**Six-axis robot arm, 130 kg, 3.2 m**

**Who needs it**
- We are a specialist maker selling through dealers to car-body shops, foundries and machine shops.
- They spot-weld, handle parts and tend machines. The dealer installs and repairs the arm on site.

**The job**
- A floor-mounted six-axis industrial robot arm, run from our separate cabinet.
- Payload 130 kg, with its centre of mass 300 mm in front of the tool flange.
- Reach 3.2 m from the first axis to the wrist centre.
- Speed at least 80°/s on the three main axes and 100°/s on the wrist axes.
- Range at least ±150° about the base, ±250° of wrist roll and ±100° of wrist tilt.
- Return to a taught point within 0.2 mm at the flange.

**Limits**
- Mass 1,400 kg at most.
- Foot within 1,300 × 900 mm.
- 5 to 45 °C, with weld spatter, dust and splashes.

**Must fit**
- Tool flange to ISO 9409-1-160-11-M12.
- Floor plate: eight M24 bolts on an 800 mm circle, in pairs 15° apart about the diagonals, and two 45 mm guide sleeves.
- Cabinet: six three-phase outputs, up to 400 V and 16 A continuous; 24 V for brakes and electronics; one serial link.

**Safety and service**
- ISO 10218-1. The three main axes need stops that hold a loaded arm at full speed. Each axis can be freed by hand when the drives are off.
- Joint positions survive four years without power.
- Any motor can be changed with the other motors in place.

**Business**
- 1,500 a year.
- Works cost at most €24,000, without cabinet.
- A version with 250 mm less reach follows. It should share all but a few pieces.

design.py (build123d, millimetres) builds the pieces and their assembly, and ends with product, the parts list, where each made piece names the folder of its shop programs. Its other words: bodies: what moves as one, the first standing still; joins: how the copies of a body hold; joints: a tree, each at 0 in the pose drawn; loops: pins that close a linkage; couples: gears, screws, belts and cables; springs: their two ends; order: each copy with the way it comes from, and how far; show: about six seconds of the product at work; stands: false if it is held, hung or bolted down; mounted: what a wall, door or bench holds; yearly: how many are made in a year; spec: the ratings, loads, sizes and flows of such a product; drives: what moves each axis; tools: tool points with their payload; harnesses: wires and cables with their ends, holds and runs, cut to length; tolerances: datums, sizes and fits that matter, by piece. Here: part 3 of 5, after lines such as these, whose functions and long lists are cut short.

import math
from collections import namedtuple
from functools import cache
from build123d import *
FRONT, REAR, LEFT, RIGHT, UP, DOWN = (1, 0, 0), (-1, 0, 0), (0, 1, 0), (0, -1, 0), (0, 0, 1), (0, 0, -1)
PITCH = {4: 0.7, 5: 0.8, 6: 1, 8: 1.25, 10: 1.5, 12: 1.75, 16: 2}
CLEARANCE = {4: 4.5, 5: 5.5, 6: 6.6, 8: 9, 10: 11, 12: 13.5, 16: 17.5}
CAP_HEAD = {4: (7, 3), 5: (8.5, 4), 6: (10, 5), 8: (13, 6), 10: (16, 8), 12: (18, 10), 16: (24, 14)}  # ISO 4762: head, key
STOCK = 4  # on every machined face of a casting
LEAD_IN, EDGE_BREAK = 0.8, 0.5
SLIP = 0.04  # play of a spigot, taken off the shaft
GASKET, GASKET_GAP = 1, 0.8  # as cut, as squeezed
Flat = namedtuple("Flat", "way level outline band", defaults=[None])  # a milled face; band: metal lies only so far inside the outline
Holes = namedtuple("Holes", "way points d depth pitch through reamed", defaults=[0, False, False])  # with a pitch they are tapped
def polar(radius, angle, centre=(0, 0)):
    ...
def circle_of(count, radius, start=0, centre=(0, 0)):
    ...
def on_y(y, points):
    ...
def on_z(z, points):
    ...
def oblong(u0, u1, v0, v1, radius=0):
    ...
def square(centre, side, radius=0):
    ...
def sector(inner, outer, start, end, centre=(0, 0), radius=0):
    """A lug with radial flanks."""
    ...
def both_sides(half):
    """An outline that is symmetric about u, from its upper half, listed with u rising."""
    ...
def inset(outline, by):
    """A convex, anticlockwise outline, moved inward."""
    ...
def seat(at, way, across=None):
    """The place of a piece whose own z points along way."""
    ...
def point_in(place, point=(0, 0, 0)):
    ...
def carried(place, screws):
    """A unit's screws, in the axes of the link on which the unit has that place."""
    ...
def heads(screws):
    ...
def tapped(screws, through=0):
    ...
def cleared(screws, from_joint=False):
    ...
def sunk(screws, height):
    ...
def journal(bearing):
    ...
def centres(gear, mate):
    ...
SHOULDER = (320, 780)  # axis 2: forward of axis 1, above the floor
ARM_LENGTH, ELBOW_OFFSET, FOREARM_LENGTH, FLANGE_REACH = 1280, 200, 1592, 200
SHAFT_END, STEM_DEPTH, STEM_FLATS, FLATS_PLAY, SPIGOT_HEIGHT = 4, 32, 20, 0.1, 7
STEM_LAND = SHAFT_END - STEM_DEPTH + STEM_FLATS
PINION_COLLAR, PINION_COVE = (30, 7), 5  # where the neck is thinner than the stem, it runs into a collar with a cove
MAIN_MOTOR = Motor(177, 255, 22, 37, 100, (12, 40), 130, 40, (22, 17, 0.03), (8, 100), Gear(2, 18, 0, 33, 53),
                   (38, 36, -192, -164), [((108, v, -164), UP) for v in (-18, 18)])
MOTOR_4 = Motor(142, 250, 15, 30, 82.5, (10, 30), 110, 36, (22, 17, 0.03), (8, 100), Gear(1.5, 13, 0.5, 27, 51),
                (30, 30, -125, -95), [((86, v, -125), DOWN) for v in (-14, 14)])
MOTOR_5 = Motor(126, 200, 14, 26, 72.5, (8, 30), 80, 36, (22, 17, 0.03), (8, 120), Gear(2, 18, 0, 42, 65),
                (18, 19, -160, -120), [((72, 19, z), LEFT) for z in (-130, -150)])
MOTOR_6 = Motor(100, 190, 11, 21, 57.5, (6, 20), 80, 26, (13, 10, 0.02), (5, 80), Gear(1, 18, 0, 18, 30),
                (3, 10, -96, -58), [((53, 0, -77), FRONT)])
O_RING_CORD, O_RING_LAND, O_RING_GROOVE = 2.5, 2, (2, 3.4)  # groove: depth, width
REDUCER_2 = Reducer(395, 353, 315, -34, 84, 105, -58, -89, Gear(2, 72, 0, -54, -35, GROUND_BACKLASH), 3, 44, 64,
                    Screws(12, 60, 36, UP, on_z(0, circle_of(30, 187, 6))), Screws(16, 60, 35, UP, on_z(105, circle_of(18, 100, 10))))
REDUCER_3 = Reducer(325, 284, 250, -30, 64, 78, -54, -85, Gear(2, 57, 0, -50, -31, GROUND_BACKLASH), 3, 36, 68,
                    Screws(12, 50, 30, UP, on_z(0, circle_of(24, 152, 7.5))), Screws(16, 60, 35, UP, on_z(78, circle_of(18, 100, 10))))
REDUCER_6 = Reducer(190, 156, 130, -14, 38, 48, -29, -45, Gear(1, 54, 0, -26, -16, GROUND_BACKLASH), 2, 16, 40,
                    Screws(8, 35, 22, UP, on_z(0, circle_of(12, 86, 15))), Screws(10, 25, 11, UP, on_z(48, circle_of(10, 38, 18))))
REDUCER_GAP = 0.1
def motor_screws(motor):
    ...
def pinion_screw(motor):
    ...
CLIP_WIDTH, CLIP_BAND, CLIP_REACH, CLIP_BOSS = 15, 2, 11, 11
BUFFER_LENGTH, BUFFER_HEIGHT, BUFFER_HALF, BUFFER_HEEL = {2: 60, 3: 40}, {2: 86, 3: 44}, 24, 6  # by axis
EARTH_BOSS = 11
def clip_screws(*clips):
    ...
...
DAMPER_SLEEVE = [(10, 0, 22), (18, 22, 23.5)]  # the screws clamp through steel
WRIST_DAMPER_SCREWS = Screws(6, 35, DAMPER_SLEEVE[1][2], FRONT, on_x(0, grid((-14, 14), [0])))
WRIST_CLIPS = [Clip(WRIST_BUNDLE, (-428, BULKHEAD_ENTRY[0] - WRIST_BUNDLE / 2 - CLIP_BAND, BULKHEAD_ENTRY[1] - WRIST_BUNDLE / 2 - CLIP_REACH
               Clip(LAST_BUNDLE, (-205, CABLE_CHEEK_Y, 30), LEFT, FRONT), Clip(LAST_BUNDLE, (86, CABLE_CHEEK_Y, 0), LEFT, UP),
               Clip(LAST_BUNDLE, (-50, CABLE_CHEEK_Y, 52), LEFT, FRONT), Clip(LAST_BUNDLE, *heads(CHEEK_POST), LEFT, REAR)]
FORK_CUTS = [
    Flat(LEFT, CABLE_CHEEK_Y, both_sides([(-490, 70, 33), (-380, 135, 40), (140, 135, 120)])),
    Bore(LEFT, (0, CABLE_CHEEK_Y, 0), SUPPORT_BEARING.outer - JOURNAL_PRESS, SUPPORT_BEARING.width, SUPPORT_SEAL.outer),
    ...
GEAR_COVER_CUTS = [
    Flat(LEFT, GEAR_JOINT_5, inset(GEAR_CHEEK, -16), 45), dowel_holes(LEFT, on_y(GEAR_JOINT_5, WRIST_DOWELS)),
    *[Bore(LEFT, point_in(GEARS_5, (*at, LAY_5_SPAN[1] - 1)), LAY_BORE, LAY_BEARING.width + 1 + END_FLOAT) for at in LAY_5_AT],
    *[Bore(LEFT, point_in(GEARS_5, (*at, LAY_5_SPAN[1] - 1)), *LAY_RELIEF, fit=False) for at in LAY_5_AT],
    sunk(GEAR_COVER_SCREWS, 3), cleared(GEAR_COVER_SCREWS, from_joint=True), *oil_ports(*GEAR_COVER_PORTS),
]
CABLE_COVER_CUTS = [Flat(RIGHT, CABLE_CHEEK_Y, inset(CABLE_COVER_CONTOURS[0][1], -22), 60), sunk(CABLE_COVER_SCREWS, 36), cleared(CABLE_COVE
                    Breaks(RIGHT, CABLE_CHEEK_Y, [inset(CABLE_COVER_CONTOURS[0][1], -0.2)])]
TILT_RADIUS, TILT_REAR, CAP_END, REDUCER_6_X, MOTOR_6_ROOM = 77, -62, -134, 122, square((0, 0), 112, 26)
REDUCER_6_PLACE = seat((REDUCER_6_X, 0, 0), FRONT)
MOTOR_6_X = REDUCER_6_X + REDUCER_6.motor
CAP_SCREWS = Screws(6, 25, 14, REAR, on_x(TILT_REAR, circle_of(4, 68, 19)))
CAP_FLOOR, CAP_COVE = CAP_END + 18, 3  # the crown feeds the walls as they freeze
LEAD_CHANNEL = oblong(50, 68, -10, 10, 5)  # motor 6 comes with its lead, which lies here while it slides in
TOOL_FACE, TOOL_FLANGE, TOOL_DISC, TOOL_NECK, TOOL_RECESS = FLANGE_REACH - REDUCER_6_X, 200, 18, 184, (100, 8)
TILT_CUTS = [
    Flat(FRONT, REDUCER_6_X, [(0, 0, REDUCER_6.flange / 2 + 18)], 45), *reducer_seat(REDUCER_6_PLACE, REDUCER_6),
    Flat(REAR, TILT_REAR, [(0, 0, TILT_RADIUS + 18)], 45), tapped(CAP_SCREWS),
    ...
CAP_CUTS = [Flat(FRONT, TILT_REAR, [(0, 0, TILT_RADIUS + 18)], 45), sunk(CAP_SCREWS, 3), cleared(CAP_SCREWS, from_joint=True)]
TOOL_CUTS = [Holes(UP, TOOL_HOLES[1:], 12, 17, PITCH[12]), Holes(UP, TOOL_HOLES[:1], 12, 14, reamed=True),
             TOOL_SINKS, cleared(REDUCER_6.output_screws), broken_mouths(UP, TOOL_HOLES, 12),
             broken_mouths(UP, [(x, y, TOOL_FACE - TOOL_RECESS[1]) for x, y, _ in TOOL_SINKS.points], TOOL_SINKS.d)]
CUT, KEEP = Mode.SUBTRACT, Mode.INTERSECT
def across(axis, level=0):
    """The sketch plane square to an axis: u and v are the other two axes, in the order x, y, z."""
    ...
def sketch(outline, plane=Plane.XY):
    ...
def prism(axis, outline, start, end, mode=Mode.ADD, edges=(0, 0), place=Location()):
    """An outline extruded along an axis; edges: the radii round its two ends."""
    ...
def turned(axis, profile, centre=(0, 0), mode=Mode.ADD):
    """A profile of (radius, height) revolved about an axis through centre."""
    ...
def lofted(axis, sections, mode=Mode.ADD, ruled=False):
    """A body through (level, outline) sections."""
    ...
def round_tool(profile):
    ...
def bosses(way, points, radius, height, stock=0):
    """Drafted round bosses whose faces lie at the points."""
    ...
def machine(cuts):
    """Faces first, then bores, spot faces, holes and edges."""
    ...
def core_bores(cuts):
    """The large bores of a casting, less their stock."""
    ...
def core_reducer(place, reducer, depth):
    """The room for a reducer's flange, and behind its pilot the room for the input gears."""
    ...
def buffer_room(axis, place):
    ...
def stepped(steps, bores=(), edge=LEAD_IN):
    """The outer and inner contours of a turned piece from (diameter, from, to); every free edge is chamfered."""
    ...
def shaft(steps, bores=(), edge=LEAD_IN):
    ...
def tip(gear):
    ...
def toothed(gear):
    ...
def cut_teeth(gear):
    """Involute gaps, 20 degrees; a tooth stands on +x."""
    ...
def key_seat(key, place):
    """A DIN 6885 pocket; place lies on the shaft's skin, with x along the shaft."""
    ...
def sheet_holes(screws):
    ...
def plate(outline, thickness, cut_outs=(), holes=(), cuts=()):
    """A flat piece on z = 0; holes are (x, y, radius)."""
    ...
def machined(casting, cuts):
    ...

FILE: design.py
# ================================================================ frame

def frame_casting():
    with BuildPart() as casting:
        turned("z", [(0, CASE_1_TOP - STOCK), (DECK_SEAT - 1, CASE_1_TOP - STOCK), (DECK_SEAT + 1, DECK_UNDER), (262, DECK_TOP - DECK_RIM), (DECK_RADIUS, DECK_TOP - DECK_RIM, 5), (DECK_RADIUS - 1, DECK_TOP, 7), (0, DECK_TOP)])
        prism("z", [(-400, DECK_FLAT), (152, DECK_FLAT, 30), (250, 150, 60), (286, CHEEK_Y - 4), (400, CHEEK_Y - 4), (400, 400), (-400, 400)], 300, 400, CUT)
        prism("y", [(-232, 385), (-205, 385), (-212, DECK_TOP + 11, 4), (-226, DECK_TOP + 11, 4)], -195, 195)  # ridges across the deck
        prism("y", [(128, 385), (166, 385), (158, DECK_TOP + 11, 4), (140, DECK_TOP + 11, 4)], CHEEK_Y - 20, DECK_FLAT - 16)
        prism("z", DECK_BLOCK, DECK_TOP - DECK_RIM + 8, DECK_BLOCK_TOP, edges=(0, 4))
        turned("y", DRUM, SHOULDER)
        prism("y", CHEEK, WALL_Y - 10, CHEEK_Y)
        prism("y", PEDESTAL, WALL_Y - 10, PEDESTAL_Y)
        with BuildPart():
            turned("y", [(0, 1), (900, 1), (900, WALL_Y), (244, WALL_Y, DRUM_BLEND), (229, 100), (0, 100)], SHOULDER)
            prism("y", WALL, 0, CHEEK_Y, KEEP)
        prism("y", WALL_LUG, 4, WALL_Y + 5)
        prism("x", CRADLE, CRADLE_X + 3, CRADLE_FRONT)
        with BuildPart():
            prism("x", CRADLE_RIB, CRADLE_X + 10, 0)
            prism("y", CRADLE_RIB_SIDE, -500, 0, KEEP)
        for pad in CRADLE_PADS:
            prism("x", pad, CRADLE_X - STOCK, CRADLE_X + 34, edges=(0, 6))
        for x in WALL_PADS:
            prism("y", oblong(x - 15, x + 15, 570, WALL_PAD_HOLES[1] + 22, 8), 10, WALL_PAD_Y, edges=(0, 3))
        prism("z", square(MOTOR_1_AT, MAIN_MOTOR.side + 3, 32), DECK_TOP - 10, DECK_TOP + 3 + STOCK)
        prism("z", oblong(-45, 45, -28, 20, 12), -10, STOCK, place=SHOULDER_BRACKET_PLACE)
        prism("x", STRIKER_1 + [(-y, z, r) for y, z, r in STRIKER_1[::-1]], *STRIKER_1_SPAN, place=Rot(0, 0, STOP_ANGLE + 180))
        with BuildPart():  # the blend round the foot of the box
            prism("z", inset(BOX_LID, -BOX_BLEND), BOX_Y - 6, BOX_Y + BOX_BLEND - 6, place=BOX_PLACE)
            with BuildPart(mode=CUT) as cove:
                prism("z", inset(BOX_LID, -3 * BOX_BLEND), BOX_Y - 1.5, 0, place=BOX_PLACE)
                prism("z", BOX_LID, BOX_Y - 6, 0, CUT, place=BOX_PLACE)
                fillet(cove.faces().sort_by(Axis.Y)[-1].inner_wires()[0].edges(), BOX_BLEND)
            prism("y", WALL, -BOX_BLEND, WALL_Y, KEEP)
        prism("y", ARCH, -BOX_BLEND, WALL_Y + 5, CUT)
        prism("z", inset(BOX_LID, -1), BOX_Y - 6, STOCK, place=BOX_PLACE)  # box for the boards
        prism("z", oblong(-108, 108, -92, -70), BOX_Y - 6, -8, place=BOX_PLACE)
        prism("z", BOX_ROOM, BOX_Y - BOX_FLOOR, 10, CUT, (4, 0), BOX_PLACE)
        prism("y", PEDESTAL_CORE, *PEDESTAL_CORE_Y, CUT, (16, 16))
        prism("y", PEDESTAL_WINDOW, BOX_FLOOR - 1, WALL_Y, CUT)
        prism("x", [(*BOX_ENTRY, BOX_GROMMET.outer / 2 - 3)], 50, 90, CUT)
        for screws in (carried(MEASURING_PLACE, MEASURING_SCREWS), carried(BATTERY_PLACE, BATTERY_SCREWS)):
            bosses(RIGHT, screws.points, 5.5, 14, STOCK)
        bosses(RIGHT, [clip.seat for clip in RISER_CLIPS], CLIP_BOSS, 14)
        for place, side in zip(BUFFER_2_PLACES, (1, -1)):
            with BuildPart():
                prism("z", [(x, side * y, r) for x, y, r in ABUTMENT_2], -100, 100, place=place)
                prism("y", ABUTMENT_2_SIDE, -100, 100, KEEP, place=place)
                turned("y", BALANCER_ROOM, TRUNNION, CUT)
            buffer_room(2, place)
        prism("y", oblong(-155, -78, 420, 585, 20), -5, 28, CUT, (0, 8))
        prism("y", square(SHOULDER, MOTOR_2_POCKET, 14), MOTOR_2_Y + STOCK, 170, CUT)
        prism("z", [(0, 0, GUIDE.outer / 2 + 3)], CASE_1_TOP, DECK_TOP + 6, CUT)
        prism("z", [(0, 0, CASE_1_PILOT / 2 - STOCK)], CASE_1_TOP, GEAR_ROOM_1, CUT, (0, 4))
        core_reducer(REDUCER_2_PLACE, REDUCER_2, REDUCER_2_Y)
        core_bores(FRAME_CUTS)
    return casting.part


def make_frame():
    return machined(frame_casting(), FRAME_CUTS + FRAME_JIG_HOLES)


def make_stop_pin():
    with BuildPart() as part:
        shaft(STOP_PIN_STEPS)
    return part.part


def make_board_cover():
    x, y, _ = point_in(BOX_PLACE.inverse() * BRAKE_PLACE)
    small = [(x + u, y + v, CLEARANCE[4] / 2) for u, v in BRAKE_POSTS] + [(x + u, y + v, BOOT_HOLE / 2) for u, v in BUTTONS]
    return plate(BOX_LID, BOX_SHEET, holes=sheet_holes(BOX_SCREWS) + small)


GUARD_CUTS = [Holes(UP, on_z(GUARD_SHEET, points), d, GUARD_SHEET, through=True) for points, d in ((BUTTONS, GUARD_HOLE), (BRAKE_POSTS, CLEARANCE[4]))]


def make_button_guard():
    return plate(GUARD, GUARD_SHEET, cuts=GUARD_CUTS)


def make_board_cover_gasket():
    return plate(BOX_LID, GASKET, [BOX_ROOM], sheet_holes(BOX_SCREWS))


def bare_board(size, screws, pegs=()):
    return plate(oblong(-size[0] / 2, size[0] / 2, -size[1] / 2, size[1] / 2, BOARD_CORNER), BOARD, holes=[(*p[:2], 2.15) for p in screws.points] + [(*p, 1.5) for p in pegs])


def make_measurement_board():
    return bare_board(MEASURING_BOARD, MEASURING_SCREWS)


def make_brake_release_board():
    return bare_board(BRAKE_BOARD, BRAKE_BOARD_SCREWS, BRAKE_SOCKET_PEGS)


def make_shoulder_cable_bracket():
    t, r, (inside, end), half = BRACKET_SHEET, BRACKET_BEND, SHOULDER_BRACKET_FOOT, SHOULDER_BRACKET_HALF
    with BuildPart() as part:
        prism("x", [(end, 0), (end, t), (inside, t, r), (inside, 20), (inside - t, 20), (inside - t, 0, r + t)], -half, half)
        prism("y", [(-half, 20), (half, 20), *SHOULDER_BRACKET_LEG], inside - t, inside)
        machine([cleared(SHOULDER_BRACKET_SCREWS), tapped(*clip_screws(SHOULDER_CLIP), through=t)])
    return part.part


def make_loop_guard():
    t, r, top, (start, end) = BRACKET_SHEET, BRACKET_BEND, LOOP_GUARD_TOP, LOOP_GUARD_SPAN
    with BuildPart() as part:
        prism("x", [(top + 20, 0), (top + 20, t), (top + t, t, r), (top + t, LOOP_GUARD_FLANGE), (top, LOOP_GUARD_FLANGE), (top, 0, r + t)], start, end)
        prism("z", [(start, top + 20), (end, top + 20), *LOOP_GUARD_WEB], 0, t)
        machine([cleared(LOOP_GUARD_SCREWS)])
    return part.part


def pinion_steps(motor):
    gear = motor.pinion
    neck = math.floor(tip(gear) - 4.5 * gear.module - 0.2)
    collar = [(PINION_COLLAR[0], SHAFT_END, SHAFT_END + PINION_COLLAR[1])] * (neck < motor.stem[0])
    stem = [(motor.stem[0] - 1, SHAFT_END - STEM_DEPTH, STEM_LAND), (motor.stem[0] + motor.stem[2], STEM_LAND + 1, SHAFT_END)]  # a cone leads from one to the other
    return ([*stem, *collar, (neck, collar[0][2] if collar else SHAFT_END, gear.z0), toothed(gear)],
            [(CLEARANCE[motor.stem_screw[0]], SHAFT_END - STEM_DEPTH, gear.z1)], 0.4)


def pinion(motor):
    neck, root, _ = pinion_steps(motor)[0][-2]
    with BuildPart() as part:
        shaft(*pinion_steps(motor))
        if neck < motor.stem[0]:
            fillet(part.edges().filter_by(GeomType.CIRCLE).filter_by_position(Axis.Z, root - 0.01, root + 0.01).sort_by(SortBy.RADIUS)[0], PINION_COVE)
        cut_teeth(motor.pinion)
        with Locations((0, 0, SHAFT_END - STEM_DEPTH)), GridLocations(0, motor.stem[1] + 10, 1, 2):  # driving flats
            Box(30, 10, 2 * STEM_FLATS, mode=CUT)
    return part.part


def make_main_pinion():
    return pinion(MAIN_MOTOR)


def make_axis_4_pinion():
    return pinion(MOTOR_4)


def make_axis_5_pinion():
    return pinion(MOTOR_5)


def make_axis_6_pinion():
    return pinion(MOTOR_6)


# ================================================================ lower arm

def arm_sections(wall=0):
    outer, inner = ARM_CORNERS
    return [(z, inset([(x0, y0, outer), (x1, y0, outer), (x1, y1, inner), (x0, y1, inner)], wall)) for z, x0, x1, y0, y1 in ARM_ROWS]


def lower_arm_casting():
    head = (0, ARM_LENGTH)
    with BuildPart() as casting:
        lofted("z", arm_sections())
        turned("y", [(0, -240), (HEAD_RADIUS + 2, -240), (HEAD_RADIUS, HEAD_OUTER, 26), (0, HEAD_OUTER)], head)
        turned("y", SCOOP, head, CUT)
        turned("y", HUB)
        for profile, flanks in ((HUB_COLLAR, HUB_COLLAR_FLANKS), (HUB_COLLAR_BLEND, BLEND_FLANKS)):
            with BuildPart():
                turned("y", profile)
                prism("y", sector(100, 400, *flanks), -200, 0, KEEP)
        for lug in HUB_LUGS:
            prism("y", lug, *HUB_LUG_Y)
        with BuildPart():  # ear for the buffers of axis 3, and the abutment between them
            inner, outer = BUFFER_3_RADIUS - BUFFER_HALF, BUFFER_3_RADIUS + BUFFER_HALF + 4
            turned("y", [(150, BUFFER_EAR_BACK), (outer, BUFFER_EAR_BACK, 8), (outer, BUFFER_3_Y), (inner, BUFFER_3_Y), (inner, HEAD_Y + 2), (150, HEAD_Y + 2)], head)
            prism("y", [head, *[polar(400, angle, head) for angle in BUFFER_EAR]], -400, 0, KEEP)
            prism("y", sector(inner + 4, outer - 1, -43, -27, head), BUFFER_3_Y - 4, BUFFER_3_Y + BUFFER_HEIGHT[3])
        for place in BUFFER_3_PLACES:
            buffer_room(3, place)
        prism("z", ARM_COVER_PAD, -22, STOCK, place=ARM_COVER_PLACE)
        bosses(LEFT, on_y(ARM_BAR_Y, ARM_BAR), 18, 26)
        prism("y", oblong(ARM_BAR[0][0], ARM_BAR[1][0], ARM_BAR[0][1] - 16, ARM_BAR[0][1] + 16), ARM_BAR_Y - 26, ARM_BAR_Y - 7)
        bosses(LEFT, on_y(ARM_BOSS_Y, ARM_BOSSES), 18, 26)
        prism("y", [(2, 800), (10, 800), (-6, 858), (-14, 858)], -190, -170)  # short rib
        with BuildPart(mode=CUT):  # the core
            lofted("z", arm_sections(ARM_WALL))
            turned("y", [(0, -400), (190, -400), (190, HEAD_Y - 14), (246, HEAD_Y - 6), (320, -107), (0, -107)], head, CUT)
            turned("y", HUB_ROOM)
            with BuildPart(mode=CUT):  # fork for the balancer's eye
                prism("y", EAR, -340, 0)
                prism("y", [(0, 0, SCREW_WELL)], -340, 0, CUT)
        prism("y", EYE_ROOM, BALANCER_Y - EAR_SLOT / 2, BALANCER_Y + EAR_SLOT / 2, CUT)
        prism("y", HUB_MOUTH, -340, -222, CUT)
        for window in ARM_WINDOWS:
            prism("y", window, -360, -290, CUT)
        lofted("y", [(y, inset(ARM_WINDOWS[0], -wider)) for y, wider in WINDOW_FLARE], CUT, ruled=True)
        prism("y", [(*head, SCREW_WELL)], -360, heads(ARM_SCREWS[1])[0][1] - STOCK, CUT)
        prism("y", [(*head, WELL_EYE / 2)], -360, -200, CUT)
        prism("y", [(0, 0, WELL_EYE / 2)], HUB_FLOOR - 1, 0, CUT)
        bosses(RIGHT, ARM_EARTH.points, EARTH_BOSS, 19, STOCK)
        for clip, height in zip(ARM_CLIPS, (122, 30)):
            bosses(RIGHT, [clip.seat], CLIP_BOSS, height, STOCK)
        core_bores(ARM_CUTS)
    return casting.part


def make_lower_arm():
    return machined(lower_arm_casting(), ARM_CUTS)


def make_arm_cover():
    return plate(ARM_COVER, ARM_COVER_SHEET, holes=sheet_holes(ARM_COVER_SCREWS))

# ================================================================ balancer

def balancer_casting(stock=STOCK):
    with BuildPart() as casting:
        turned("z", [(0, CAN_REAR - STOCK), (CAN_FLANGE, CAN_REAR - STOCK), (CAN_FLANGE - 1, CAN_FLANGE_END - 4, 6), (CAN_RADIUS, CAN_FLANGE_END, 5),
                     (CAN_RADIUS, CAN_FRONT - 20, 8), (CAN_RADIUS - 18, CAN_FRONT, 8), (108, CAN_FRONT + 2, 4), (102, CAN_FRONT + 18, 4), (88, CAN_FRONT + 19, 4),
                     (NOSE_RADIUS - 1, CAN_NOSE + STOCK), (0, CAN_NOSE + STOCK)])
        for side in (-1, 1):
            prism("y", oblong(-90, 90, CAN_REAR - 10, 0), side * CAN_FLAT, side * 200, CUT)
            prism("y", oblong(-40, 40, CAN_FLANGE_END - 20, 85, 30), side * 140, side * 166, edges=(0, 5))
            end, r = TRUNNION_END + stock, TRUNNION_D / 2 + stock
            turned("y", [(0, side * 150), (36, side * 150), (35, side * (TRUNNION_SHOULDER + stock)), (r, side * (TRUNNION_SHOULDER + stock)),
                         (r, side * (end - LEAD_IN)), (r - LEAD_IN, side * end), (0, side * end)])
        turned("z", [(0, CAN_REAR - 10), (CAN_RADIUS - CAN_WALL, CAN_REAR - 10), (CAN_RADIUS - CAN_WALL, CAN_FLOOR, 3), (0, CAN_FLOOR)], mode=CUT)
        for spring in (MIDDLE_SPRING, INNER_SPRING):  # seats that centre them
            prism("z", [(0, 0, spring.outer / 2 + 2)], CAN_FLOOR - 1, spring.floor, CUT, (0, 1.5))
        core_bores(CAN_CUTS)
    return casting.part


def make_balancer_housing():
    return machined(balancer_casting(stock=0), CAN_CUTS)


def make_balancer_rear_plate():
    with BuildPart() as part:
        add(plate([(0, 0, END_PLATE.outer / 2)], END_PLATE.width, holes=[(0, 0, END_PLATE.bore / 2), *sheet_holes(END_SCREWS)], cuts=END_PLATE_TAPS))
        Box(400, 2 * CAN_FLAT, 40, mode=KEEP)
    return part.part


END_PLATE_TAPS = [Holes(UP, [(*p[:2], END_PLATE.width) for p in points], size, END_PLATE.width, PITCH[size], True)
                  for size, points in ((6, END_COVER_SCREWS.points), (12, circle_of(4, JACK_RADIUS, 22.5)))]


def make_balancer_cover():
    return plate([(0, 0, END_COVER.outer / 2)], END_COVER.width, holes=[(0, 0, 2), *sheet_holes(END_COVER_SCREWS)])  # with a vent


FRONT_BUSH_Z = SLEEVE_FLANGE[1] - SLEEVE_MOUTH[1] - ROD_BUSH.width
SLEEVE_STEPS = ([(76, -SLEEVE_LENGTH, -56), (SLEEVE_PILOT - SLIP, -56, 0), (SLEEVE_FLANGE[0], 0, SLEEVE_FLANGE[1])],
                [(ROD_BUSH.outer, -SLEEVE_LENGTH, ROD_BUSH.width - SLEEVE_LENGTH), (57, ROD_BUSH.width - SLEEVE_LENGTH, FRONT_BUSH_Z),
                 (ROD_BUSH.outer, FRONT_BUSH_Z, SLEEVE_FLANGE[1] - SLEEVE_MOUTH[1]), (SLEEVE_MOUTH[0], SLEEVE_FLANGE[1] - SLEEVE_MOUTH[1], SLEEVE_FLANGE[1])])
SLEEVE_CUTS = [sunk(SLEEVE_SCREWS, 9), cleared(SLEEVE_SCREWS)]


def make_guide_sleeve():
    with BuildPart() as part:
        shaft(*SLEEVE_STEPS)
        machine(SLEEVE_CUTS)
    return part.part


PISTON_BORES = [(PISTON_WELL, PISTON_STEPS[0][1], PISTON_BACK), (PISTON_BORE, PISTON_BACK, 0)]
ROD_STEPS = [(ROD_THREAD[0], PISTON_BACK - PISTON_NUT.width - 3, PISTON_BACK + 7), (PISTON_BORE - SLIP, PISTON_BACK + 7, 0), (ROD_BUSH.bore - 0.06, 0, ROD_LENGTH),
             (ROD_THREAD[0], ROD_LENGTH, ROD_LENGTH + ROD_STUD)]
ROD_CUTS = [Flat(way, sum(way) * ROD_FLATS[0] / 2, oblong(-45, 45, *ROD_FLATS[1:], 25.5)) for way in (LEFT, RIGHT)]


def make_piston():
    with BuildPart() as part:
        shaft(PISTON_STEPS, PISTON_BORES)
    return part.part


def make_pull_rod():
    with BuildPart() as part:
        shaft(ROD_STEPS)
        machine(ROD_CUTS)
    return part.part


def rod_eye_casting():
    with BuildPart() as casting:
        lofted("z", [(-EYE_WIDTH / 2, inset(EYE_OUTLINE, 0.7)), (0, EYE_OUTLINE), (EYE_WIDTH / 2 + STOCK, inset(EYE_OUTLINE, 0.8))], ruled=True)
        core_bores(EYE_CUTS)
    return casting.part


def make_rod_eye():
    with BuildPart() as part:
        add(rod_eye_casting())
        machine(EYE_CUTS)
        prism("z", [(0, 0, EYE_CIRCLIP.outer / 2)], EYE_BEARING.width / 2, EYE_BEARING.width / 2 + EYE_GROOVE, CUT)
    return part.part


PIN_STEPS = ([(EYE_BEARING.bore - 0.02, PIN_LENGTH[0], EYE_BEARING.width / 2), (PIN_HEAD - 0.02, EYE_BEARING.width / 2, PIN_LENGTH[1])],
             [(CLEARANCE[12], PIN_LENGTH[0], heads(PIN_SCREW)[0][2]), (22, heads(PIN_SCREW)[0][2], PIN_LENGTH[1])])


def make_eye_pin():
    with BuildPart() as part:
        shaft(*PIN_STEPS)
    return part.part


def ring_steps(ring):
    return [(ring.outer, 0, ring.width)], [(ring.bore, 0, ring.width)], 0.4


def plain_ring(ring):
    with BuildPart() as part:
        shaft(*ring_steps(ring))
    return part.part


SPACER_STEPS = [(PIN_SPACER.outer, 0, SPACER_COLLAR[1]), SPACER_COLLAR, (PIN_SPACER.outer, SPACER_COLLAR[2], PIN_SPACER.width)], *ring_steps(PIN_SPACER)[1:]


def make_eye_spacer():
    with BuildPart() as part:
        shaft(*SPACER_STEPS)
    return part.part


def coil(spring):
    with BuildPart() as part:
        turned("z", oblong(spring.outer / 2 - spring.wire, spring.outer / 2, 0, spring.floor - spring.seat))
    return part.part


def make_outer_spring():
    return coil(OUTER_SPRING)


def make_middle_spring():
    return coil(MIDDLE_SPRING)


def make_inner_spring():
    return coil(INNER_SPRING)


def trunnion_bracket_casting():
    foot = BRACKET_SEAT - BRACKET_SCREWS.grip - 3.5
    outline = both_sides([(-BRACKET_RADIUS, BRACKET_RADIUS, BRACKET_RADIUS - 1), (foot, BRACKET_RADIUS, 4), (foot, BRACKET_HALF, 6), (BRACKET_SEAT + STOCK, BRACKET_HALF, 3)])
    with BuildPart() as casting:
        extrude(sketch(outline, across("z", -STOCK)), amount=BRACKET_WIDTH + STOCK, dir=UP, taper=1.2)
    return casting.part


def make_trunnion_bracket():
    return machined(trunnion_bracket_casting(), BRACKET_CUTS)


# ================================================================ elbow

def elbow_casting():
    with BuildPart() as casting:
        turned("x", [(0, GEAR_CASE_X - 10), (BARREL_RADIUS, GEAR_CASE_X - 10), (BARREL_RADIUS - 3, 182, 4), (BARREL_RADIUS + 3, 188, 3),
                     (BARREL_RADIUS + 3, BARREL_FRONT + STOCK), (0, BARREL_FRONT + STOCK)])
        prism("y", [(-104, BARREL_FLAT, 8), (104, BARREL_FLAT, 8), (140, -150), (-130, -150)], -150, 150, CUT)  # room for motor 3
        prism("x", GEAR_CASE, GEAR_JOINT_4 - STOCK, GEAR_CASE_X - 2, edges=(0, 12))
        prism("x", square(point_in(MOTOR_4_PLACE)[1:], MOTOR_4.side, 26), GEAR_CASE_X - 12, GEAR_CASE_X + STOCK)
        turned("y", [(0, ELBOW_DRUM_Y), (ELBOW_DRUM, ELBOW_DRUM_Y, 2), (ELBOW_DRUM, -165, 20), (150, MOTOR_3_Y - 4, 10), (0, MOTOR_3_Y - 4)], AXIS_3)
        prism("y", square(AXIS_3, MAIN_MOTOR.side + 1, 32), MOTOR_3_Y - 10, MOTOR_3_Y + STOCK)
        with BuildPart():  # the saddle that blends drum and barrel
            turned("y", [(160, ELBOW_DRUM_Y + 3), (ELBOW_DRUM - 1, ELBOW_DRUM_Y + 3), (326, -58), (326, -30), (230, -30), (100, -84), (100, -125)], AXIS_3)
            prism("z", oblong(-108, 108, -300, 0), BARREL_FLAT + 2, 200, KEEP)
        for side in (-1, 1):
            prism("y", sector(172, BUFFER_3_RADIUS + BUFFER_HALF, *[90 + side * flank for flank in STRIKER_FLANKS], AXIS_3, 3), STRIKER_Y, -180)
        for x in TOP_RIBS:
            prism("x", oblong(-TOP_RIB_HALF - 1, TOP_RIB_HALF + 1, 100, TOP_RIB_Z, 4), x - 17, x + 17, edges=(3, 3))
        prism("x", [(-88, 90), (-20, 100), (-30, 152, 4), (-76, 152, 4)], 146, GAUGE_4_AT[0], edges=(3, 3))  # calibration blocks
        prism("x", oblong(166, 232, 74, 116, 3), -200, -170, edges=(2, 2))
        prism("y", SIDE_PAD, 90, SIDE_PAD_Y, edges=(0, 5))
        prism("z", oblong(-70, 42, -40, 40, 12), -30, -1, place=ELBOW_BRACKET_PLACE)
        bosses(RIGHT, carried(ELBOW_BRACKET_PLACE, ELBOW_BRACKET_SCREWS).points, 14, 10, STOCK)
        prism("y", oblong(ELBOW_CLIP.seat[0] - 13, ELBOW_CLIP.seat[0] + 13, ELBOW_CLIP.seat[2] - 13, -150, 8), 122, 146)
        bosses(LEFT, [ELBOW_CLIP.seat], CLIP_BOSS, 12, STOCK)
        with BuildPart(mode=CUT):  # core of the barrel
            turned("x", [(0, -170), (77, -170), (77, -104), (BARREL_RADIUS - 14, -80, 12), (BARREL_RADIUS - 16, 110, 12), (101, 126), (101, 160), (0, 160)])
            prism("y", [(-110, BARREL_FLAT + 13), (104, BARREL_FLAT + 13), (150, -140), (-110, -140)], -150, 150, CUT)
            for angle in FEED_RIB_ANGLES:
                prism("x", FEED_RIB, GEAR_CASE_X, FEED_RIB_END, CUT, place=Rot(angle, 0, 0))
        with BuildPart(mode=CUT):  # the saddle is cored out from the barrel
            turned("y", [(178, -232, 8), (292, -78, 8), (100, -78), (100, -128), (152, -128, 20), (178, -156, 20)], AXIS_3)
            prism("z", oblong(-92, 92, -300, 0), -86, 200, KEEP)
        prism("x", inset(GEAR_CASE, GEAR_RIM_4), GEAR_JOINT_4 - 10, GEAR_FLOOR_4, CUT, (0, 3))
        prism("x", [(0, 0, WHEEL_4_ROOM[0])], GEAR_JOINT_4 - 10, GEAR_FLOOR_4 - 15, CUT, (0, 3))
        core_reducer(REDUCER_3_PLACE, REDUCER_3, REDUCER_3_Y - ELBOW_DRUM_Y)
        core_bores(ELBOW_CUTS)
    return casting.part


def make_elbow_housing():
    return machined(elbow_casting(), ELBOW_CUTS)


ELBOW_COVER_CROWN = [(-58, -142, 40), (110, -158, 180), (268, -127, 20), (268, 21, 24), (96, 130, 34), (-74, 130, 34), (-132, 60, 40), (-132, -64, 40)]


def elbow_cover_casting():
    with BuildPart() as casting:
        lofted("x", [(GEAR_JOINT_4 + STOCK, GEAR_CASE), (-238, inset(GEAR_CASE, 1.5)), (ELBOW_COVER_BACK, ELBOW_COVER_CROWN)], ruled=True)
        end = ELBOW_COVER_BACK - ELBOW_RING.width
        turned("x", [(0, -270), (ELBOW_RING.outer / 2 + 14, -270), (ELBOW_RING.outer / 2 + 13, ELBOW_COVER_BACK - 7, 2), (ELBOW_RING.outer / 2, ELBOW_COVER_BACK - 7, 2),
                     (ELBOW_RING.outer / 2 - 8, end, 4), (0, end)])
        bosses(REAR, [REAR_CLIP.seat], CLIP_BOSS, 34, STOCK)
        with BuildPart(mode=CUT):
            lofted("x", [(GEAR_JOINT_4 + STOCK + 1, inset(GEAR_CASE, GEAR_RIM_4 + 2)), (-238, inset(GEAR_CASE, GEAR_RIM_4 + 3.5)),
                         (ELBOW_COVER_BACK + 16, inset(ELBOW_COVER_CROWN, 8))], ruled=True)
            prism("x", [(0, 0, WHEEL_4_ROOM[0])], WHEEL_4_ROOM[1], GEAR_JOINT_4 + STOCK + 1, edges=(3, 0))
            face = TAIL_SEAL_X + TUBE_SEAL.width + 1
            turned("x", [(0, face), (70, face, 2), (73, -270), (0, -270)], mode=CUT)
            face, *centre = point_in(GEARS_4, (*LAY_4_AT, LAY_4_SPAN[1] - 1))
            turned("x", [(0, face), (35, face, 2), (39, -270), (0, -270)], tuple(centre), CUT)
        turned("x", [(0, -240), (ELBOW_RING.bore / 2, -240), (ELBOW_RING.bore / 2, -264), (ELBOW_RING.bore / 2 + 6, end - 1), (0, end - 1)], mode=CUT)
        for x, y, z in heads(ELBOW_COVER_SCREWS):  # scallops for the screws
            out = min(((b[1] - a[1], a[0] - b[0], a) for a, b in zip(GEAR_CASE, GEAR_CASE[1:] + GEAR_CASE[:1])),
                      key=lambda e: ((e[2][0] - y) * e[0] + (e[2][1] - z) * e[1]) / math.hypot(e[0], e[1]))
            prism("z", oblong(-9, 40, -9, 9, 8.5), 1.5, 80, CUT, place=seat((x, y, z), REAR, (0, *out[:2])))
        core_bores(ELBOW_COVER_CUTS)
    return casting.part


def make_elbow_cover():
    return machined(elbow_cover_casting(), ELBOW_COVER_CUTS)


def make_elbow_cable_bracket():
    t, r, (start, inside), top, half = BRACKET_SHEET, BRACKET_BEND, ELBOW_BRACKET_FOOT, ELBOW_BRACKET_HEIGHT, ELBOW_BRACKET_HALF
    (end, narrow), (low, high), shift = ELBOW_BRACKET_TIP, ELBOW_BRACKET_TAPER, ELBOW_BRACKET_SHIFT
    with BuildPart() as part:
        prism("y", [(start, 0), (inside + t, 0, r + t), (inside + t, top, r + t), (end, top), (end, top - t), (inside, top - t, r), (inside, t, r), (start, t)], -half, half)
        prism("x", [(middle + side * y, z) for side in (1, -1) for middle, y, z in ((0, half, -1), (0, half, low), (shift, narrow, high), (shift, narrow, top + 1))[::side]], -50, 100, KEEP)
        machine([cleared(ELBOW_BRACKET_SCREWS), *[tapped(screws, through=t) for screws in clip_screws(*ELBOW_BRACKET_CLIPS)]])
    return part.part


def lay_steps(span, pinion_gear, wheel):
    """A pinion shaft between two roller bearings; the wheel goes on against the pinion's end."""
    d = sum(LAY_HUBS[wheel])
    middle = [(d, wheel.z0 - 1.5, wheel.z1), toothed(pinion_gear)] if wheel.z0 < pinion_gear.z0 else [toothed(pinion_gear), (d, wheel.z0, wheel.z1 + 1.5)]
    return [(journal(LAY_BEARING), span[0] - LAY_BEARING.width, span[0]), (LAY_SHOULDER, span[0], middle[0][1]), *middle,
            (LAY_SHOULDER, middle[1][2], span[1]), (journal(LAY_BEARING), span[1], span[1] + LAY_BEARING.width)]


def lay_key_place(wheel):
    return seat((sum(LAY_HUBS[wheel]) / 2, 0, (wheel.z0 + wheel.z1) / 2), FRONT, UP)


def pinion_shaft(span, pinion_gear, wheel):
    with BuildPart() as part:
        shaft(lay_steps(span, pinion_gear, wheel))
        key_seat(LAY_KEY, lay_key_place(wheel))
        cut_teeth(pinion_gear)
    return part.part


def keyway_top(bore, key):
    return bore / 2 + key[1] - key[3] + 0.3


def wheel_steps(gear, bore):
    return [toothed(gear)], [(bore, gear.z0, gear.z1)]


def keyed_wheel(gear, bore, key=LAY_KEY):
    with BuildPart() as part:
        shaft(*wheel_steps(gear, bore))
        prism("z", oblong(0, keyway_top(bore, key), -key[0] / 2, key[0] / 2), gear.z0, gear.z1, CUT)
        cut_teeth(gear)
    return part.part


def make_axis_4_pinion_shaft():
    return pinion_shaft(LAY_4_SPAN, LAY_PINION_4, FIRST_WHEEL_4)


def make_axis_4_first_wheel():
    return keyed_wheel(FIRST_WHEEL_4, LAY_HUBS[FIRST_WHEEL_4][0])


def make_axis_4_wheel():
    return keyed_wheel(WHEEL_4, WHEEL_4_BORE, WHEEL_4_KEY)


def shim(ring):
    return plate([(0, 0, ring.outer / 2)], ring.width, holes=[(0, 0, ring.bore / 2)])


def make_axis_4_shim():
    return shim(SHIM_4)


def make_axis_4_spacer():
    return plain_ring(SPACER_4)


# ================================================================ forearm

def forearm_skin():
    with BuildPart() as skin:
        stock = [(FOREARM_STEPS[3][0] / 2 + STOCK, FOREARM_STEPS[0][1] - STOCK), *[(d / 2 + STOCK, x0 - STOCK) for d, x0, _ in FOREARM_STEPS[4:]]]
        stairs = [point for (r, x), (_, next_x) in zip(stock, stock[1:] + [(0, FOREARM_SHOULDER - STOCK)]) for point in ((r, x), (r, next_x - 1))]
        turned("x", [(0, stairs[0][1] - 3), *stairs, (FOREARM_CONE, FOREARM_SHOULDER - STOCK), (FOREARM_CONE, 226, 20), (TUBE_RADIUS + 5, 330, 300), (TUBE_RADIUS + 2, 620, 8),
                     (COLLAR_RADIUS, 630, 4), (COLLAR_RADIUS, COLLAR_X + STOCK - 2.2), (0, COLLAR_X + STOCK + 3)])
        lofted("x", [(x, [(80, -half, 0), (y - 1, -half, 3), (y, 0, 0), (y - 1, half, 3), (80, half, 0)]) for x, y, half in FOREARM_SPINE], ruled=True)
        lofted("z", FOREARM_LUG, ruled=True)
    return skin.part


def forearm_journals():
    (d, start, end), (rise, run) = FOREARM_STEPS[-1], SEAL_LEAD_IN
    return stepped(FOREARM_STEPS)[0][:-4] + [(d / 2 - rise, start), (d / 2, start + run), (d / 2, end)]


def turned_forearm():
    journals = forearm_journals()
    with BuildPart() as part:
        add(forearm_skin())
        turned("x", [(0, FOREARM_BORE[0][1]), *FOREARM_BORE, (0, FOREARM_BORE[-1][1])], mode=CUT)
        turned("x", [(0, journals[0][1]), *journals, (150, FOREARM_SHOULDER), (150, -300), (0, -300)], mode=CUT)
    return part.part


def make_forearm_shaft():
    with BuildPart() as part:
        add(turned_forearm())
        key_seat(WHEEL_4_SEAT, WHEEL_4_KEY_PLACE)
        machine(FOREARM_CUTS)
    return part.part


def extender_casting(stock=STOCK):
    pilot, face = COLLAR_PILOT / 2 - SLIP / 2 + stock, -COLLAR_PILOT_DEPTH - stock
    end = [(TUBE_BORE / 2, face), (pilot - LEAD_IN, face), (pilot, face + LEAD_IN), (pilot, -stock), (COLLAR_RADIUS, -stock),
           *([(COLLAR_RADIUS, COLLAR_GRIP + 3)] if stock else COLLAR_BACK), (TUBE_RADIUS, COLLAR_GRIP + 3, 4)]
    with BuildPart() as casting:
        turned("x", end + [(r, EXTENDER_LENGTH - x, *rest) for r, x, *rest in end[::-1]])
        prism("x", [(82, -SPINE_HALF), (COLLAR_RADIUS - 4, -SPINE_HALF, 3), (COLLAR_RADIUS - 1, 0, 60), (COLLAR_RADIUS - 4, SPINE_HALF, 3), (82, SPINE_HALF)], 10, EXTENDER_LENGTH - 10)
    return casting.part


LAND_ORBIT, LAND_START = WASHER_LAND + LAND_CUTTER[0] / 2, math.degrees(math.atan2(*COLLAR_HOLES[0][::-1]))


def make_extender():
    with BuildPart() as part:
        add(extender_casting(stock=0))
        for x in (COLLAR_GRIP, EXTENDER_LENGTH - COLLAR_GRIP - LAND_CUTTER[1]):
            with BuildSketch(across("x", x)):
                SlotArc(Edge.make_circle(LAND_ORBIT, start_angle=LAND_START, end_angle=360 - LAND_START), LAND_CUTTER[0])
            extrude(amount=LAND_CUTTER[1], dir=FRONT, mode=CUT)
        machine(EXTENDER_CUTS)
    return part.part


# ================================================================ wrist

def fork_casting():
    with BuildPart() as casting:
        turned("x", [(0, WRIST_REAR - STOCK), (COLLAR_RADIUS, WRIST_REAR - STOCK), (COLLAR_RADIUS, -425, 60), (100, -380), (0, -380)])
        lofted("x", [(x, oblong(y0, y1, -half, half, corner)) for x, y0, y1, half, corner in WRIST_ROWS])
        prism("y", GEAR_CHEEK, GEAR_JOINT_5 - STOCK, -FORK_HALF + 20)
        prism("y", CABLE_COVER_CONTOURS[0][1], 60, CABLE_CHEEK_Y + STOCK)
        prism("y", FORK_GAP, -FORK_HALF, FORK_HALF, CUT)
        fillet([edge for edge in casting.edges() if math.isclose(abs(edge.center().Y), FORK_HALF) and edge.center().X > THROAT_X + 20], CHEEK_EDGE)
        prism("y", MOTOR_5_ROOM, -FORK_HALF + 30, 140, CUT, (8, 0))
        prism("y", square(MOTOR_5_AT, MOTOR_5.side + 10, 26), -FORK_HALF + STOCK, 0, CUT)
        for start, end in ((WRIST_REAR - 10, BULKHEAD_X), (BULKHEAD_X + BULKHEAD_GROMMET.width, -375)):
            prism("x", [(0, 0, WRIST_BORE / 2)], start, end, CUT)
        with BuildPart(mode=CUT):  # the gear cheek's inner face is sunk between its rim, a rib and the rings round the axis
            for recess in CHEEK_RECESSES:
                prism("y", recess, -FORK_HALF - CHEEK_RECESS_DEPTH, -FORK_HALF)
            for outline, depth in [*[([(0, 0, radius)], depth) for radius, depth in CHEEK_RINGS], (CHEEK_LUG, 0)]:
                prism("y", outline, GEAR_FLOOR_5, -FORK_HALF - depth, CUT)
        prism("y", inset(GEAR_CHEEK, GEAR_RIM_5), GEAR_JOINT_5 - 10, GEAR_FLOOR_5, CUT, (0, 2.5))
        bosses(LEFT, [WRIST_CLIPS[0].seat], CLIP_BOSS, 112, STOCK)
        core_bores(FORK_CUTS)
    return casting.part


def make_wrist_fork():
    return machined(fork_casting(), FORK_CUTS)


def gear_cover_casting():
    flange = GEAR_JOINT_5 - GEAR_COVER_SCREWS.grip - 1
    with BuildPart() as casting:
        lofted("y", [(GEAR_JOINT_5 + STOCK, GEAR_CHEEK), (flange, inset(GEAR_CHEEK, 0.5))], ruled=True)
        lofted("y", [(flange + 1, inset(GEAR_CHEEK, 17)), (GEAR_COVER_TOP + 18, inset(GEAR_CHEEK, 21)), (GEAR_COVER_TOP, inset(GEAR_CHEEK, 36))], ruled=True)
        with BuildPart(mode=CUT):
            lofted("y", [(GEAR_JOINT_5 + STOCK + 1, inset(GEAR_CHEEK, 23)), (GEAR_COVER_TOP + 16, inset(GEAR_CHEEK, 31))], ruled=True)
            face = -FORK_HALF - LAY_5_SPAN[1] + 1
            for centre in LAY_5_AT:
                turned("y", [(0, face), (LAY_BEARING.outer / 2 + 12, face, 2), (LAY_BEARING.outer / 2 + 15, GEAR_COVER_TOP), (0, GEAR_COVER_TOP)], centre, CUT)
    return casting.part


def make_wrist_gear_cover():
    return machined(gear_cover_casting(), GEAR_COVER_CUTS)


def make_cable_cover_gasket():
    return plate(CABLE_COVER_CONTOURS[0][1], GASKET, [CABLE_GASKET_WINDOW], [(x, z, CLEARANCE[6] / 2) for x, _, z in CABLE_COVER_SCREWS.points])


def cable_cover_body(wall):
    (rim_y, rim), *upper = CABLE_COVER_CONTOURS
    with BuildPart() as body:
        lofted("y", [(rim_y + 3, inset(rim, 1.6 * wall)), *[(y - wall / 2, inset(outline, wall)) for y, outline in upper]])
        lofted("y", [(rim_y - STOCK - wall, inset(rim, 1.6 * wall - 0.4)), (rim_y + 3, inset(rim, 1.6 * wall))], ruled=True)
        prism("z", [(x, y - wall) for x, y in CABLE_COVER_CROWN] + [(130, 200), (-480, 200)], -150, 150, CUT)
    return body.part

def cable_cover_casting():
    with BuildPart() as casting:
        add(cable_cover_body(0))
        with BuildPart(mode=CUT):
            add(cable_cover_body(COVER_WALL))
            for post in CABLE_COVER_POSTS:
                turned("y", [(0, CABLE_CHEEK_Y - 12), (12, CABLE_CHEEK_Y - 12), (15, 190), (0, 190)], post, CUT)
            with BuildPart(mode=CUT):
                for outline in COIL_RIB:
                    prism("y", outline, COIL_RIB_Y, 190)
                prism("y", COIL_ROOM, COIL_RIB_Y, 190, CUT)
                prism("x", COIL_RIB_NOTCH, 0, 100, CUT)
        bosses(LEFT, on_y(CABLE_CHEEK_Y + CABLE_COVER_SCREWS.grip, CABLE_COVER_EARS), 10, CABLE_COVER_SCREWS.grip + STOCK, STOCK)
    return casting.part


def make_wrist_cable_cover():
    return machined(cable_cover_casting(), CABLE_COVER_CUTS)


def make_axis_5_first_shaft():
    return pinion_shaft(LAY_5_SPAN, FIRST_PINION_5, FIRST_WHEEL_5)


def make_axis_5_first_wheel():
    return keyed_wheel(FIRST_WHEEL_5, LAY_HUBS[FIRST_WHEEL_5][0])


def make_axis_5_second_shaft():
    return pinion_shaft(LAY_5_SPAN, SECOND_PINION_5, SECOND_WHEEL_5)


def make_axis_5_second_wheel():
    return keyed_wheel(SECOND_WHEEL_5, LAY_HUBS[SECOND_WHEEL_5][0])


WHEEL_5_FOOT, WHEEL_5_SHOULDER, WHEEL_5_WEB = WHEEL_5_HOLES[0][2], -FORK_HALF - CLAMP_RING_Y, heads(WHEEL_5_SCREWS)[0][2]
WHEEL_5_STEPS = ([(GEAR_SIDE_BEARING.bore - SLIP, WHEEL_5_FOOT, 0), (GEAR_SIDE_JOURNAL, 0, WHEEL_5_SHOULDER), (124, WHEEL_5_SHOULDER, WHEEL_5.z0), toothed(WHEEL_5)],
                 [(0, WHEEL_5_FOOT, WHEEL_5_WEB), (172, WHEEL_5_WEB, WHEEL_5.z1)])
WHEEL_5_CUTS = [cleared(WHEEL_5_SCREWS), cleared(WHEEL_5_SCREWS._replace(points=WHEEL_5_PINS))._replace(d=WHEEL_5_PIN[0])]


def make_axis_5_wheel():
    with BuildPart() as part:
        shaft(*WHEEL_5_STEPS)
        machine(WHEEL_5_CUTS)
        cut_teeth(WHEEL_5)
    return part.part


def make_axis_5_spacer():
    return plain_ring(SPACER_5)


CLAMP_RING_HOLES = cleared(CLAMP_RING_SCREWS)


def make_bearing_clamp_ring():
    with BuildPart() as part:
        add(shim(CLAMP_RING))
        with Locations(*CLAMP_RING_HOLES.points):
            CounterSinkHole(CLAMP_RING_HOLES.d / 2, FLAT_HEAD[0] / 2, counter_sink_angle=90)
    return part.part


SUPPORT_SHOULDER = CABLE_CHEEK_Y - TILT_HALF + TILT_PILOT + SHIM_5.width
SUPPORT_STEPS = ([(SUPPORT_BEARING.bore - SLIP, 0, 9), (journal(SUPPORT_BEARING), 9, SUPPORT_SHOULDER), (SHIM_5.outer, SUPPORT_SHOULDER, SUPPORT_SCREWS.grip)],
                 [(SUPPORT_GROMMET.outer, 0, SUPPORT_SCREWS.grip)])
SUPPORT_CUTS = [cleared(SUPPORT_SCREWS), tapped(COIL_POST)]


def make_support_trunnion():
    with BuildPart() as part:
        shaft(*SUPPORT_STEPS)
        machine(SUPPORT_CUTS)
    return part.part


def make_axis_5_shim():
    return shim(SHIM_5)


def make_wrist_damper():
    with BuildPart() as part:
        prism("y", WRIST_DAMPER, -WRIST_DAMPER_WIDTH / 2, WRIST_DAMPER_WIDTH / 2)
        for side in (-1, 1):
            turned("x", WRIST_DAMPER_CORE, (0, side * WRIST_DAMPER_CORE_Z), CUT)
        machine([cleared(WRIST_DAMPER_SCREWS)._replace(d=DAMPER_SLEEVE[0][0])])
    return part.part


def tilt_casting():
    with BuildPart() as casting:
        turned("x", [(0, TILT_REAR - STOCK), (TILT_RADIUS, TILT_REAR - STOCK), (TILT_RADIUS, 62, 20), (REDUCER_6.flange / 2, 92, 12),
                     (REDUCER_6.flange / 2, REDUCER_6_X + STOCK), (0, REDUCER_6_X + STOCK)])
        turned("y", [(0, -TILT_HALF - STOCK), (60, -TILT_HALF - STOCK), (61, -20), (0, -20)])
        turned("y", [(0, TILT_HALF + STOCK), (43, TILT_HALF + STOCK), (47, 20), (0, 20)])
        for y in (-26, 26):  # ribs
            prism("y", both_sides([(-30, 60, 0), (-12, 84, 10), (100, 86, 0)]), y - 6, y + 6)
        prism("x", MOTOR_6_ROOM, TILT_REAR - 10, MOTOR_6_X - STOCK, CUT)
        prism("x", LEAD_CHANNEL, TILT_REAR - 10, 0, CUT)
        core_reducer(REDUCER_6_PLACE, REDUCER_6, 0)
        core_bores(TILT_CUTS)
    return casting.part


def make_tilt_housing():
    return machined(tilt_casting(), TILT_CUTS)


def motor_cap_casting():
    with BuildPart() as casting:
        turned("x", [(0, TILT_REAR + STOCK), (TILT_RADIUS, TILT_REAR + STOCK), (TILT_RADIUS - 2, CAP_END + 16, 8), (TILT_RADIUS - 20, CAP_END, 8), (0, CAP_END)])
        lofted("x", [(TILT_REAR + STOCK + 1, inset(MOTOR_6_ROOM, 1)), (CAP_FLOOR + CAP_COVE, inset(MOTOR_6_ROOM, 2.6)), (CAP_FLOOR, inset(MOTOR_6_ROOM, 2.6 + CAP_COVE))], CUT, ruled=True)
        for x, y, z in heads(CAP_SCREWS):
            add(seat((x, y * 1.09, z * 1.09), REAR) * round_tool([(0, 1), (13, 1, 2), (15, 70), (0, 70)]), mode=CUT)
    return casting.part


def make_motor_6_cap():
    return machined(motor_cap_casting(), CAP_CUTS)


def make_motor_cap_gasket():
    return plate([(0, 0, TILT_RADIUS)], GASKET, [MOTOR_6_ROOM], [(y, z, CLEARANCE[6] / 2) for _, y, z in CAP_SCREWS.points])


TOOL_BACK = REDUCER_6.output - 5
TOOL_STEPS = ([(TOOL_NECK, TOOL_BACK, TOOL_FACE - TOOL_DISC), (TOOL_FLANGE, TOOL_FACE - TOOL_DISC, TOOL_FACE)],
              [(REDUCER_6.carrier, TOOL_BACK, REDUCER_6.output), (0, REDUCER_6.output, TOOL_FACE - TOOL_RECESS[1]), (TOOL_RECESS[0], TOOL_FACE - TOOL_RECESS[1], TOOL_FACE)])


def make_tool_flange():
    with BuildPart() as part:
        shaft(*TOOL_STEPS)
        machine(TOOL_CUTS)
    return part.part


# ================================================================ bought parts

@cache
def cap_screw(size, length):
    head, key = CAP_HEAD[size]
    with BuildPart() as part:
        turned("z", [(0, -length), (size / 2 - 0.5, -length), (size / 2, 0.5 - length), (size / 2, 0), (head / 2, 0), (head / 2, 0.9 * size), (head / 2 - 0.09 * size, size), (0, size)])
        with BuildSketch(Plane.XY.offset(size)):
            RegularPolygon(key / 2, 6, major_radius=False)
        extrude(amount=-0.55 * size, mode=CUT)
    return part.part


def countersunk_screw(size, length):
    head, key = FLAT_HEAD
    with BuildPart() as part:
        turned("z", [(0, -length), (size / 2 - 0.5, -length), (size / 2, 0.5 - length), (size / 2, (size - head) / 2), (head / 2, 0), (0, 0)])
        with BuildSketch():
            RegularPolygon(key / 2, 6, major_radius=False)
        extrude(amount=-0.4 * size, mode=CUT)
    return part.part


def ring_groove(spigot, face=0, way=1):
    """The groove for a spigot's O-ring, from the flange outward."""
    r, floor = (spigot - SLIP) / 2, spigot / 2 - O_RING_GROOVE[0]
    near, far = face + way * O_RING_LAND, face + way * (O_RING_LAND + O_RING_GROOVE[1])
    return [(r, near), (floor, near), (floor, far), (r, far)]


def motor_stator(motor):
    """Housing with windings, bearing shields and sockets; the corners are fluted for the screws."""
    half, end, room = motor.side / 2, -motor.length, motor.side * 0.29
    with BuildPart() as part:
        prism("z", square((0, 0), motor.side, motor.side * 0.17), end, 0, edges=(2, 0))
        for corner in circle_of(4, motor.bolt_radius + motor.notch - motor.screw[0], 45):
            prism("z", [(*corner, motor.notch)], end - 1, -motor.flange, CUT)
        r = (motor.spigot - SLIP) / 2
        turned("z", [(0, -1), (r, -1), *ring_groove(motor.spigot), (r, SPIGOT_HEIGHT), (0, SPIGOT_HEIGHT)])
        height, block_half, z0, z1 = motor.block
        prism("x", oblong(-block_half, block_half, z0, z1, 4), half - 5, half + height, edges=(0, 2))
        turned("z", [(0, 10), (motor.shaft / 2 + 0.03, 10), (motor.shaft / 2 + 0.03, -25), (room, -25), (room, end + 10), (0, end + 10)], mode=CUT)
        machine([cleared(motor_screws(motor))])
    return part.part


def motor_rotor(motor):
    end, r, magnets = -motor.length, motor.shaft / 2, motor.side * 0.29 - 0.8
    with BuildPart() as part:
        turned("z", [(0, SHAFT_END), (r, SHAFT_END), (r, -25.1), (magnets, -25.1), (magnets, end + 62.1), (r, end + 62.1), (r, end + 12), (0, end + 12)])
        bore, flat, floor = motor.stem[0] / 2, (motor.stem[1] + FLATS_PLAY) / 2, SHAFT_END - STEM_DEPTH - 1
        with BuildPart(mode=CUT):  # the socket has a lead-in at its mouth, and another onto its flats
            turned("z", [(0, SHAFT_END), (bore + 0.5, SHAFT_END), (bore, SHAFT_END - 0.5), (bore, floor), (0, floor)])
            half = [(flat, floor), (flat, STEM_LAND - 2.5), (flat + 1, STEM_LAND - 1), (r, STEM_LAND - 1), (r, SHAFT_END)]
            prism("x", half + [(-y, z) for y, z in half[::-1]], -r, r, KEEP)
        machine([tapped(pinion_screw(motor))])
    return part.part


def motor_insert(motor, z0, z1):
    """The holding brake or the resolver, round the rotor's rear end."""
    with BuildPart() as part:
        turned("z", oblong(motor.shaft / 2 + 0.03, motor.side * 0.29, z0 - motor.length, z1 - motor.length))
    return part.part


def o_ring(spigot):
    with BuildPart() as part:
        with Locations((0, 0, O_RING_LAND + O_RING_GROOVE[1] / 2)):
            Torus(spigot / 2 - O_RING_GROOVE[0] + O_RING_CORD / 2, O_RING_CORD / 2)
    return part.part


def reducer_case(unit):
    """Pin ring with the outer races of the main bearings and the output seal."""
    bore, body, grip = unit.carrier / 2 + REDUCER_GAP / 2, (unit.body - SLIP) / 2, unit.case_screws.grip
    with BuildPart() as part:
        turned("z", [(bore, unit.back), (body - 1, unit.back), (body, unit.back + 1), *ring_groove(unit.body, way=-1)[::-1], (body, 0), (unit.flange / 2, 0),
                     (unit.flange / 2, grip), (body - 1, grip), (body - 1, unit.front), (bore, unit.front), (bore, grip), (bore + 5, grip), (bore + 5, 0), (bore, 0)])
        machine([cleared(unit.case_screws)])
    return part.part


def crank_centres(unit, motor):
    return circle_of(unit.cranks, centres(motor.pinion, unit.crank))


def reducer_carrier(unit, motor):
    """Output carrier with the cycloid discs; the pinion's screw runs in its middle."""
    r, grip = (unit.carrier - SLIP) / 2, unit.case_screws.grip
    with BuildPart() as part:
        turned("z", [(0, unit.back + 15), (unit.journal / 2, unit.back + 15), (unit.journal / 2, unit.back), (r, unit.back), (r, REDUCER_GAP), (r + 5, REDUCER_GAP),
                     (r + 5, grip - REDUCER_GAP), (r, grip - REDUCER_GAP), (r, unit.output - 0.5), (r - 0.5, unit.output), (0, unit.output)])
        for centre in crank_centres(unit, motor):
            prism("z", [(*centre, (unit.journal + REDUCER_GAP) / 2)], unit.back, grip + REDUCER_GAP, CUT)
        machine([tapped(unit.output_screws)])
    return part.part


def reducer_crank(unit):
    with BuildPart() as part:
        shaft([toothed(unit.crank), (unit.journal, unit.crank.z1, unit.case_screws.grip)], edge=0.3)
        cut_teeth(unit.crank)
    return part.part


def reducer_1_case():
    bore, pilot = (CARRIER_1_CORE + REDUCER_GAP) / 2, (CASE_1_PILOT - SLIP) / 2
    with BuildPart() as part:
        turned("z", [(bore, CASE_1_FOOT), (CASE_1 / 2, CASE_1_FOOT, 3), (CASE_1 / 2 - 3, CASE_1_TOP), (pilot, CASE_1_TOP), *ring_groove(CASE_1_PILOT, CASE_1_TOP),
                     (pilot, CASE_1_TOP + 8), (bore + 5, CASE_1_TOP + 8), (bore + 5, CASE_1_TOP - 2), (bore, CASE_1_TOP - 2), (bore, 315), (bore + 8, 315), (bore + 8, 275), (bore, 275)])
        with BuildSketch(Plane.XY.offset(CASE_1_FOOT)):
            with PolarLocations(CASE_1_RADIUS + 20, POCKETS, 180 / POCKETS):
                SlotCenterToCenter(40, POCKET_WIDTH)
        extrude(amount=CASE_1_TOP - CASE_1_SCREWS.grip - CASE_1_FOOT, mode=CUT)
        machine([cleared(CASE_1_SCREWS)])
    return part.part
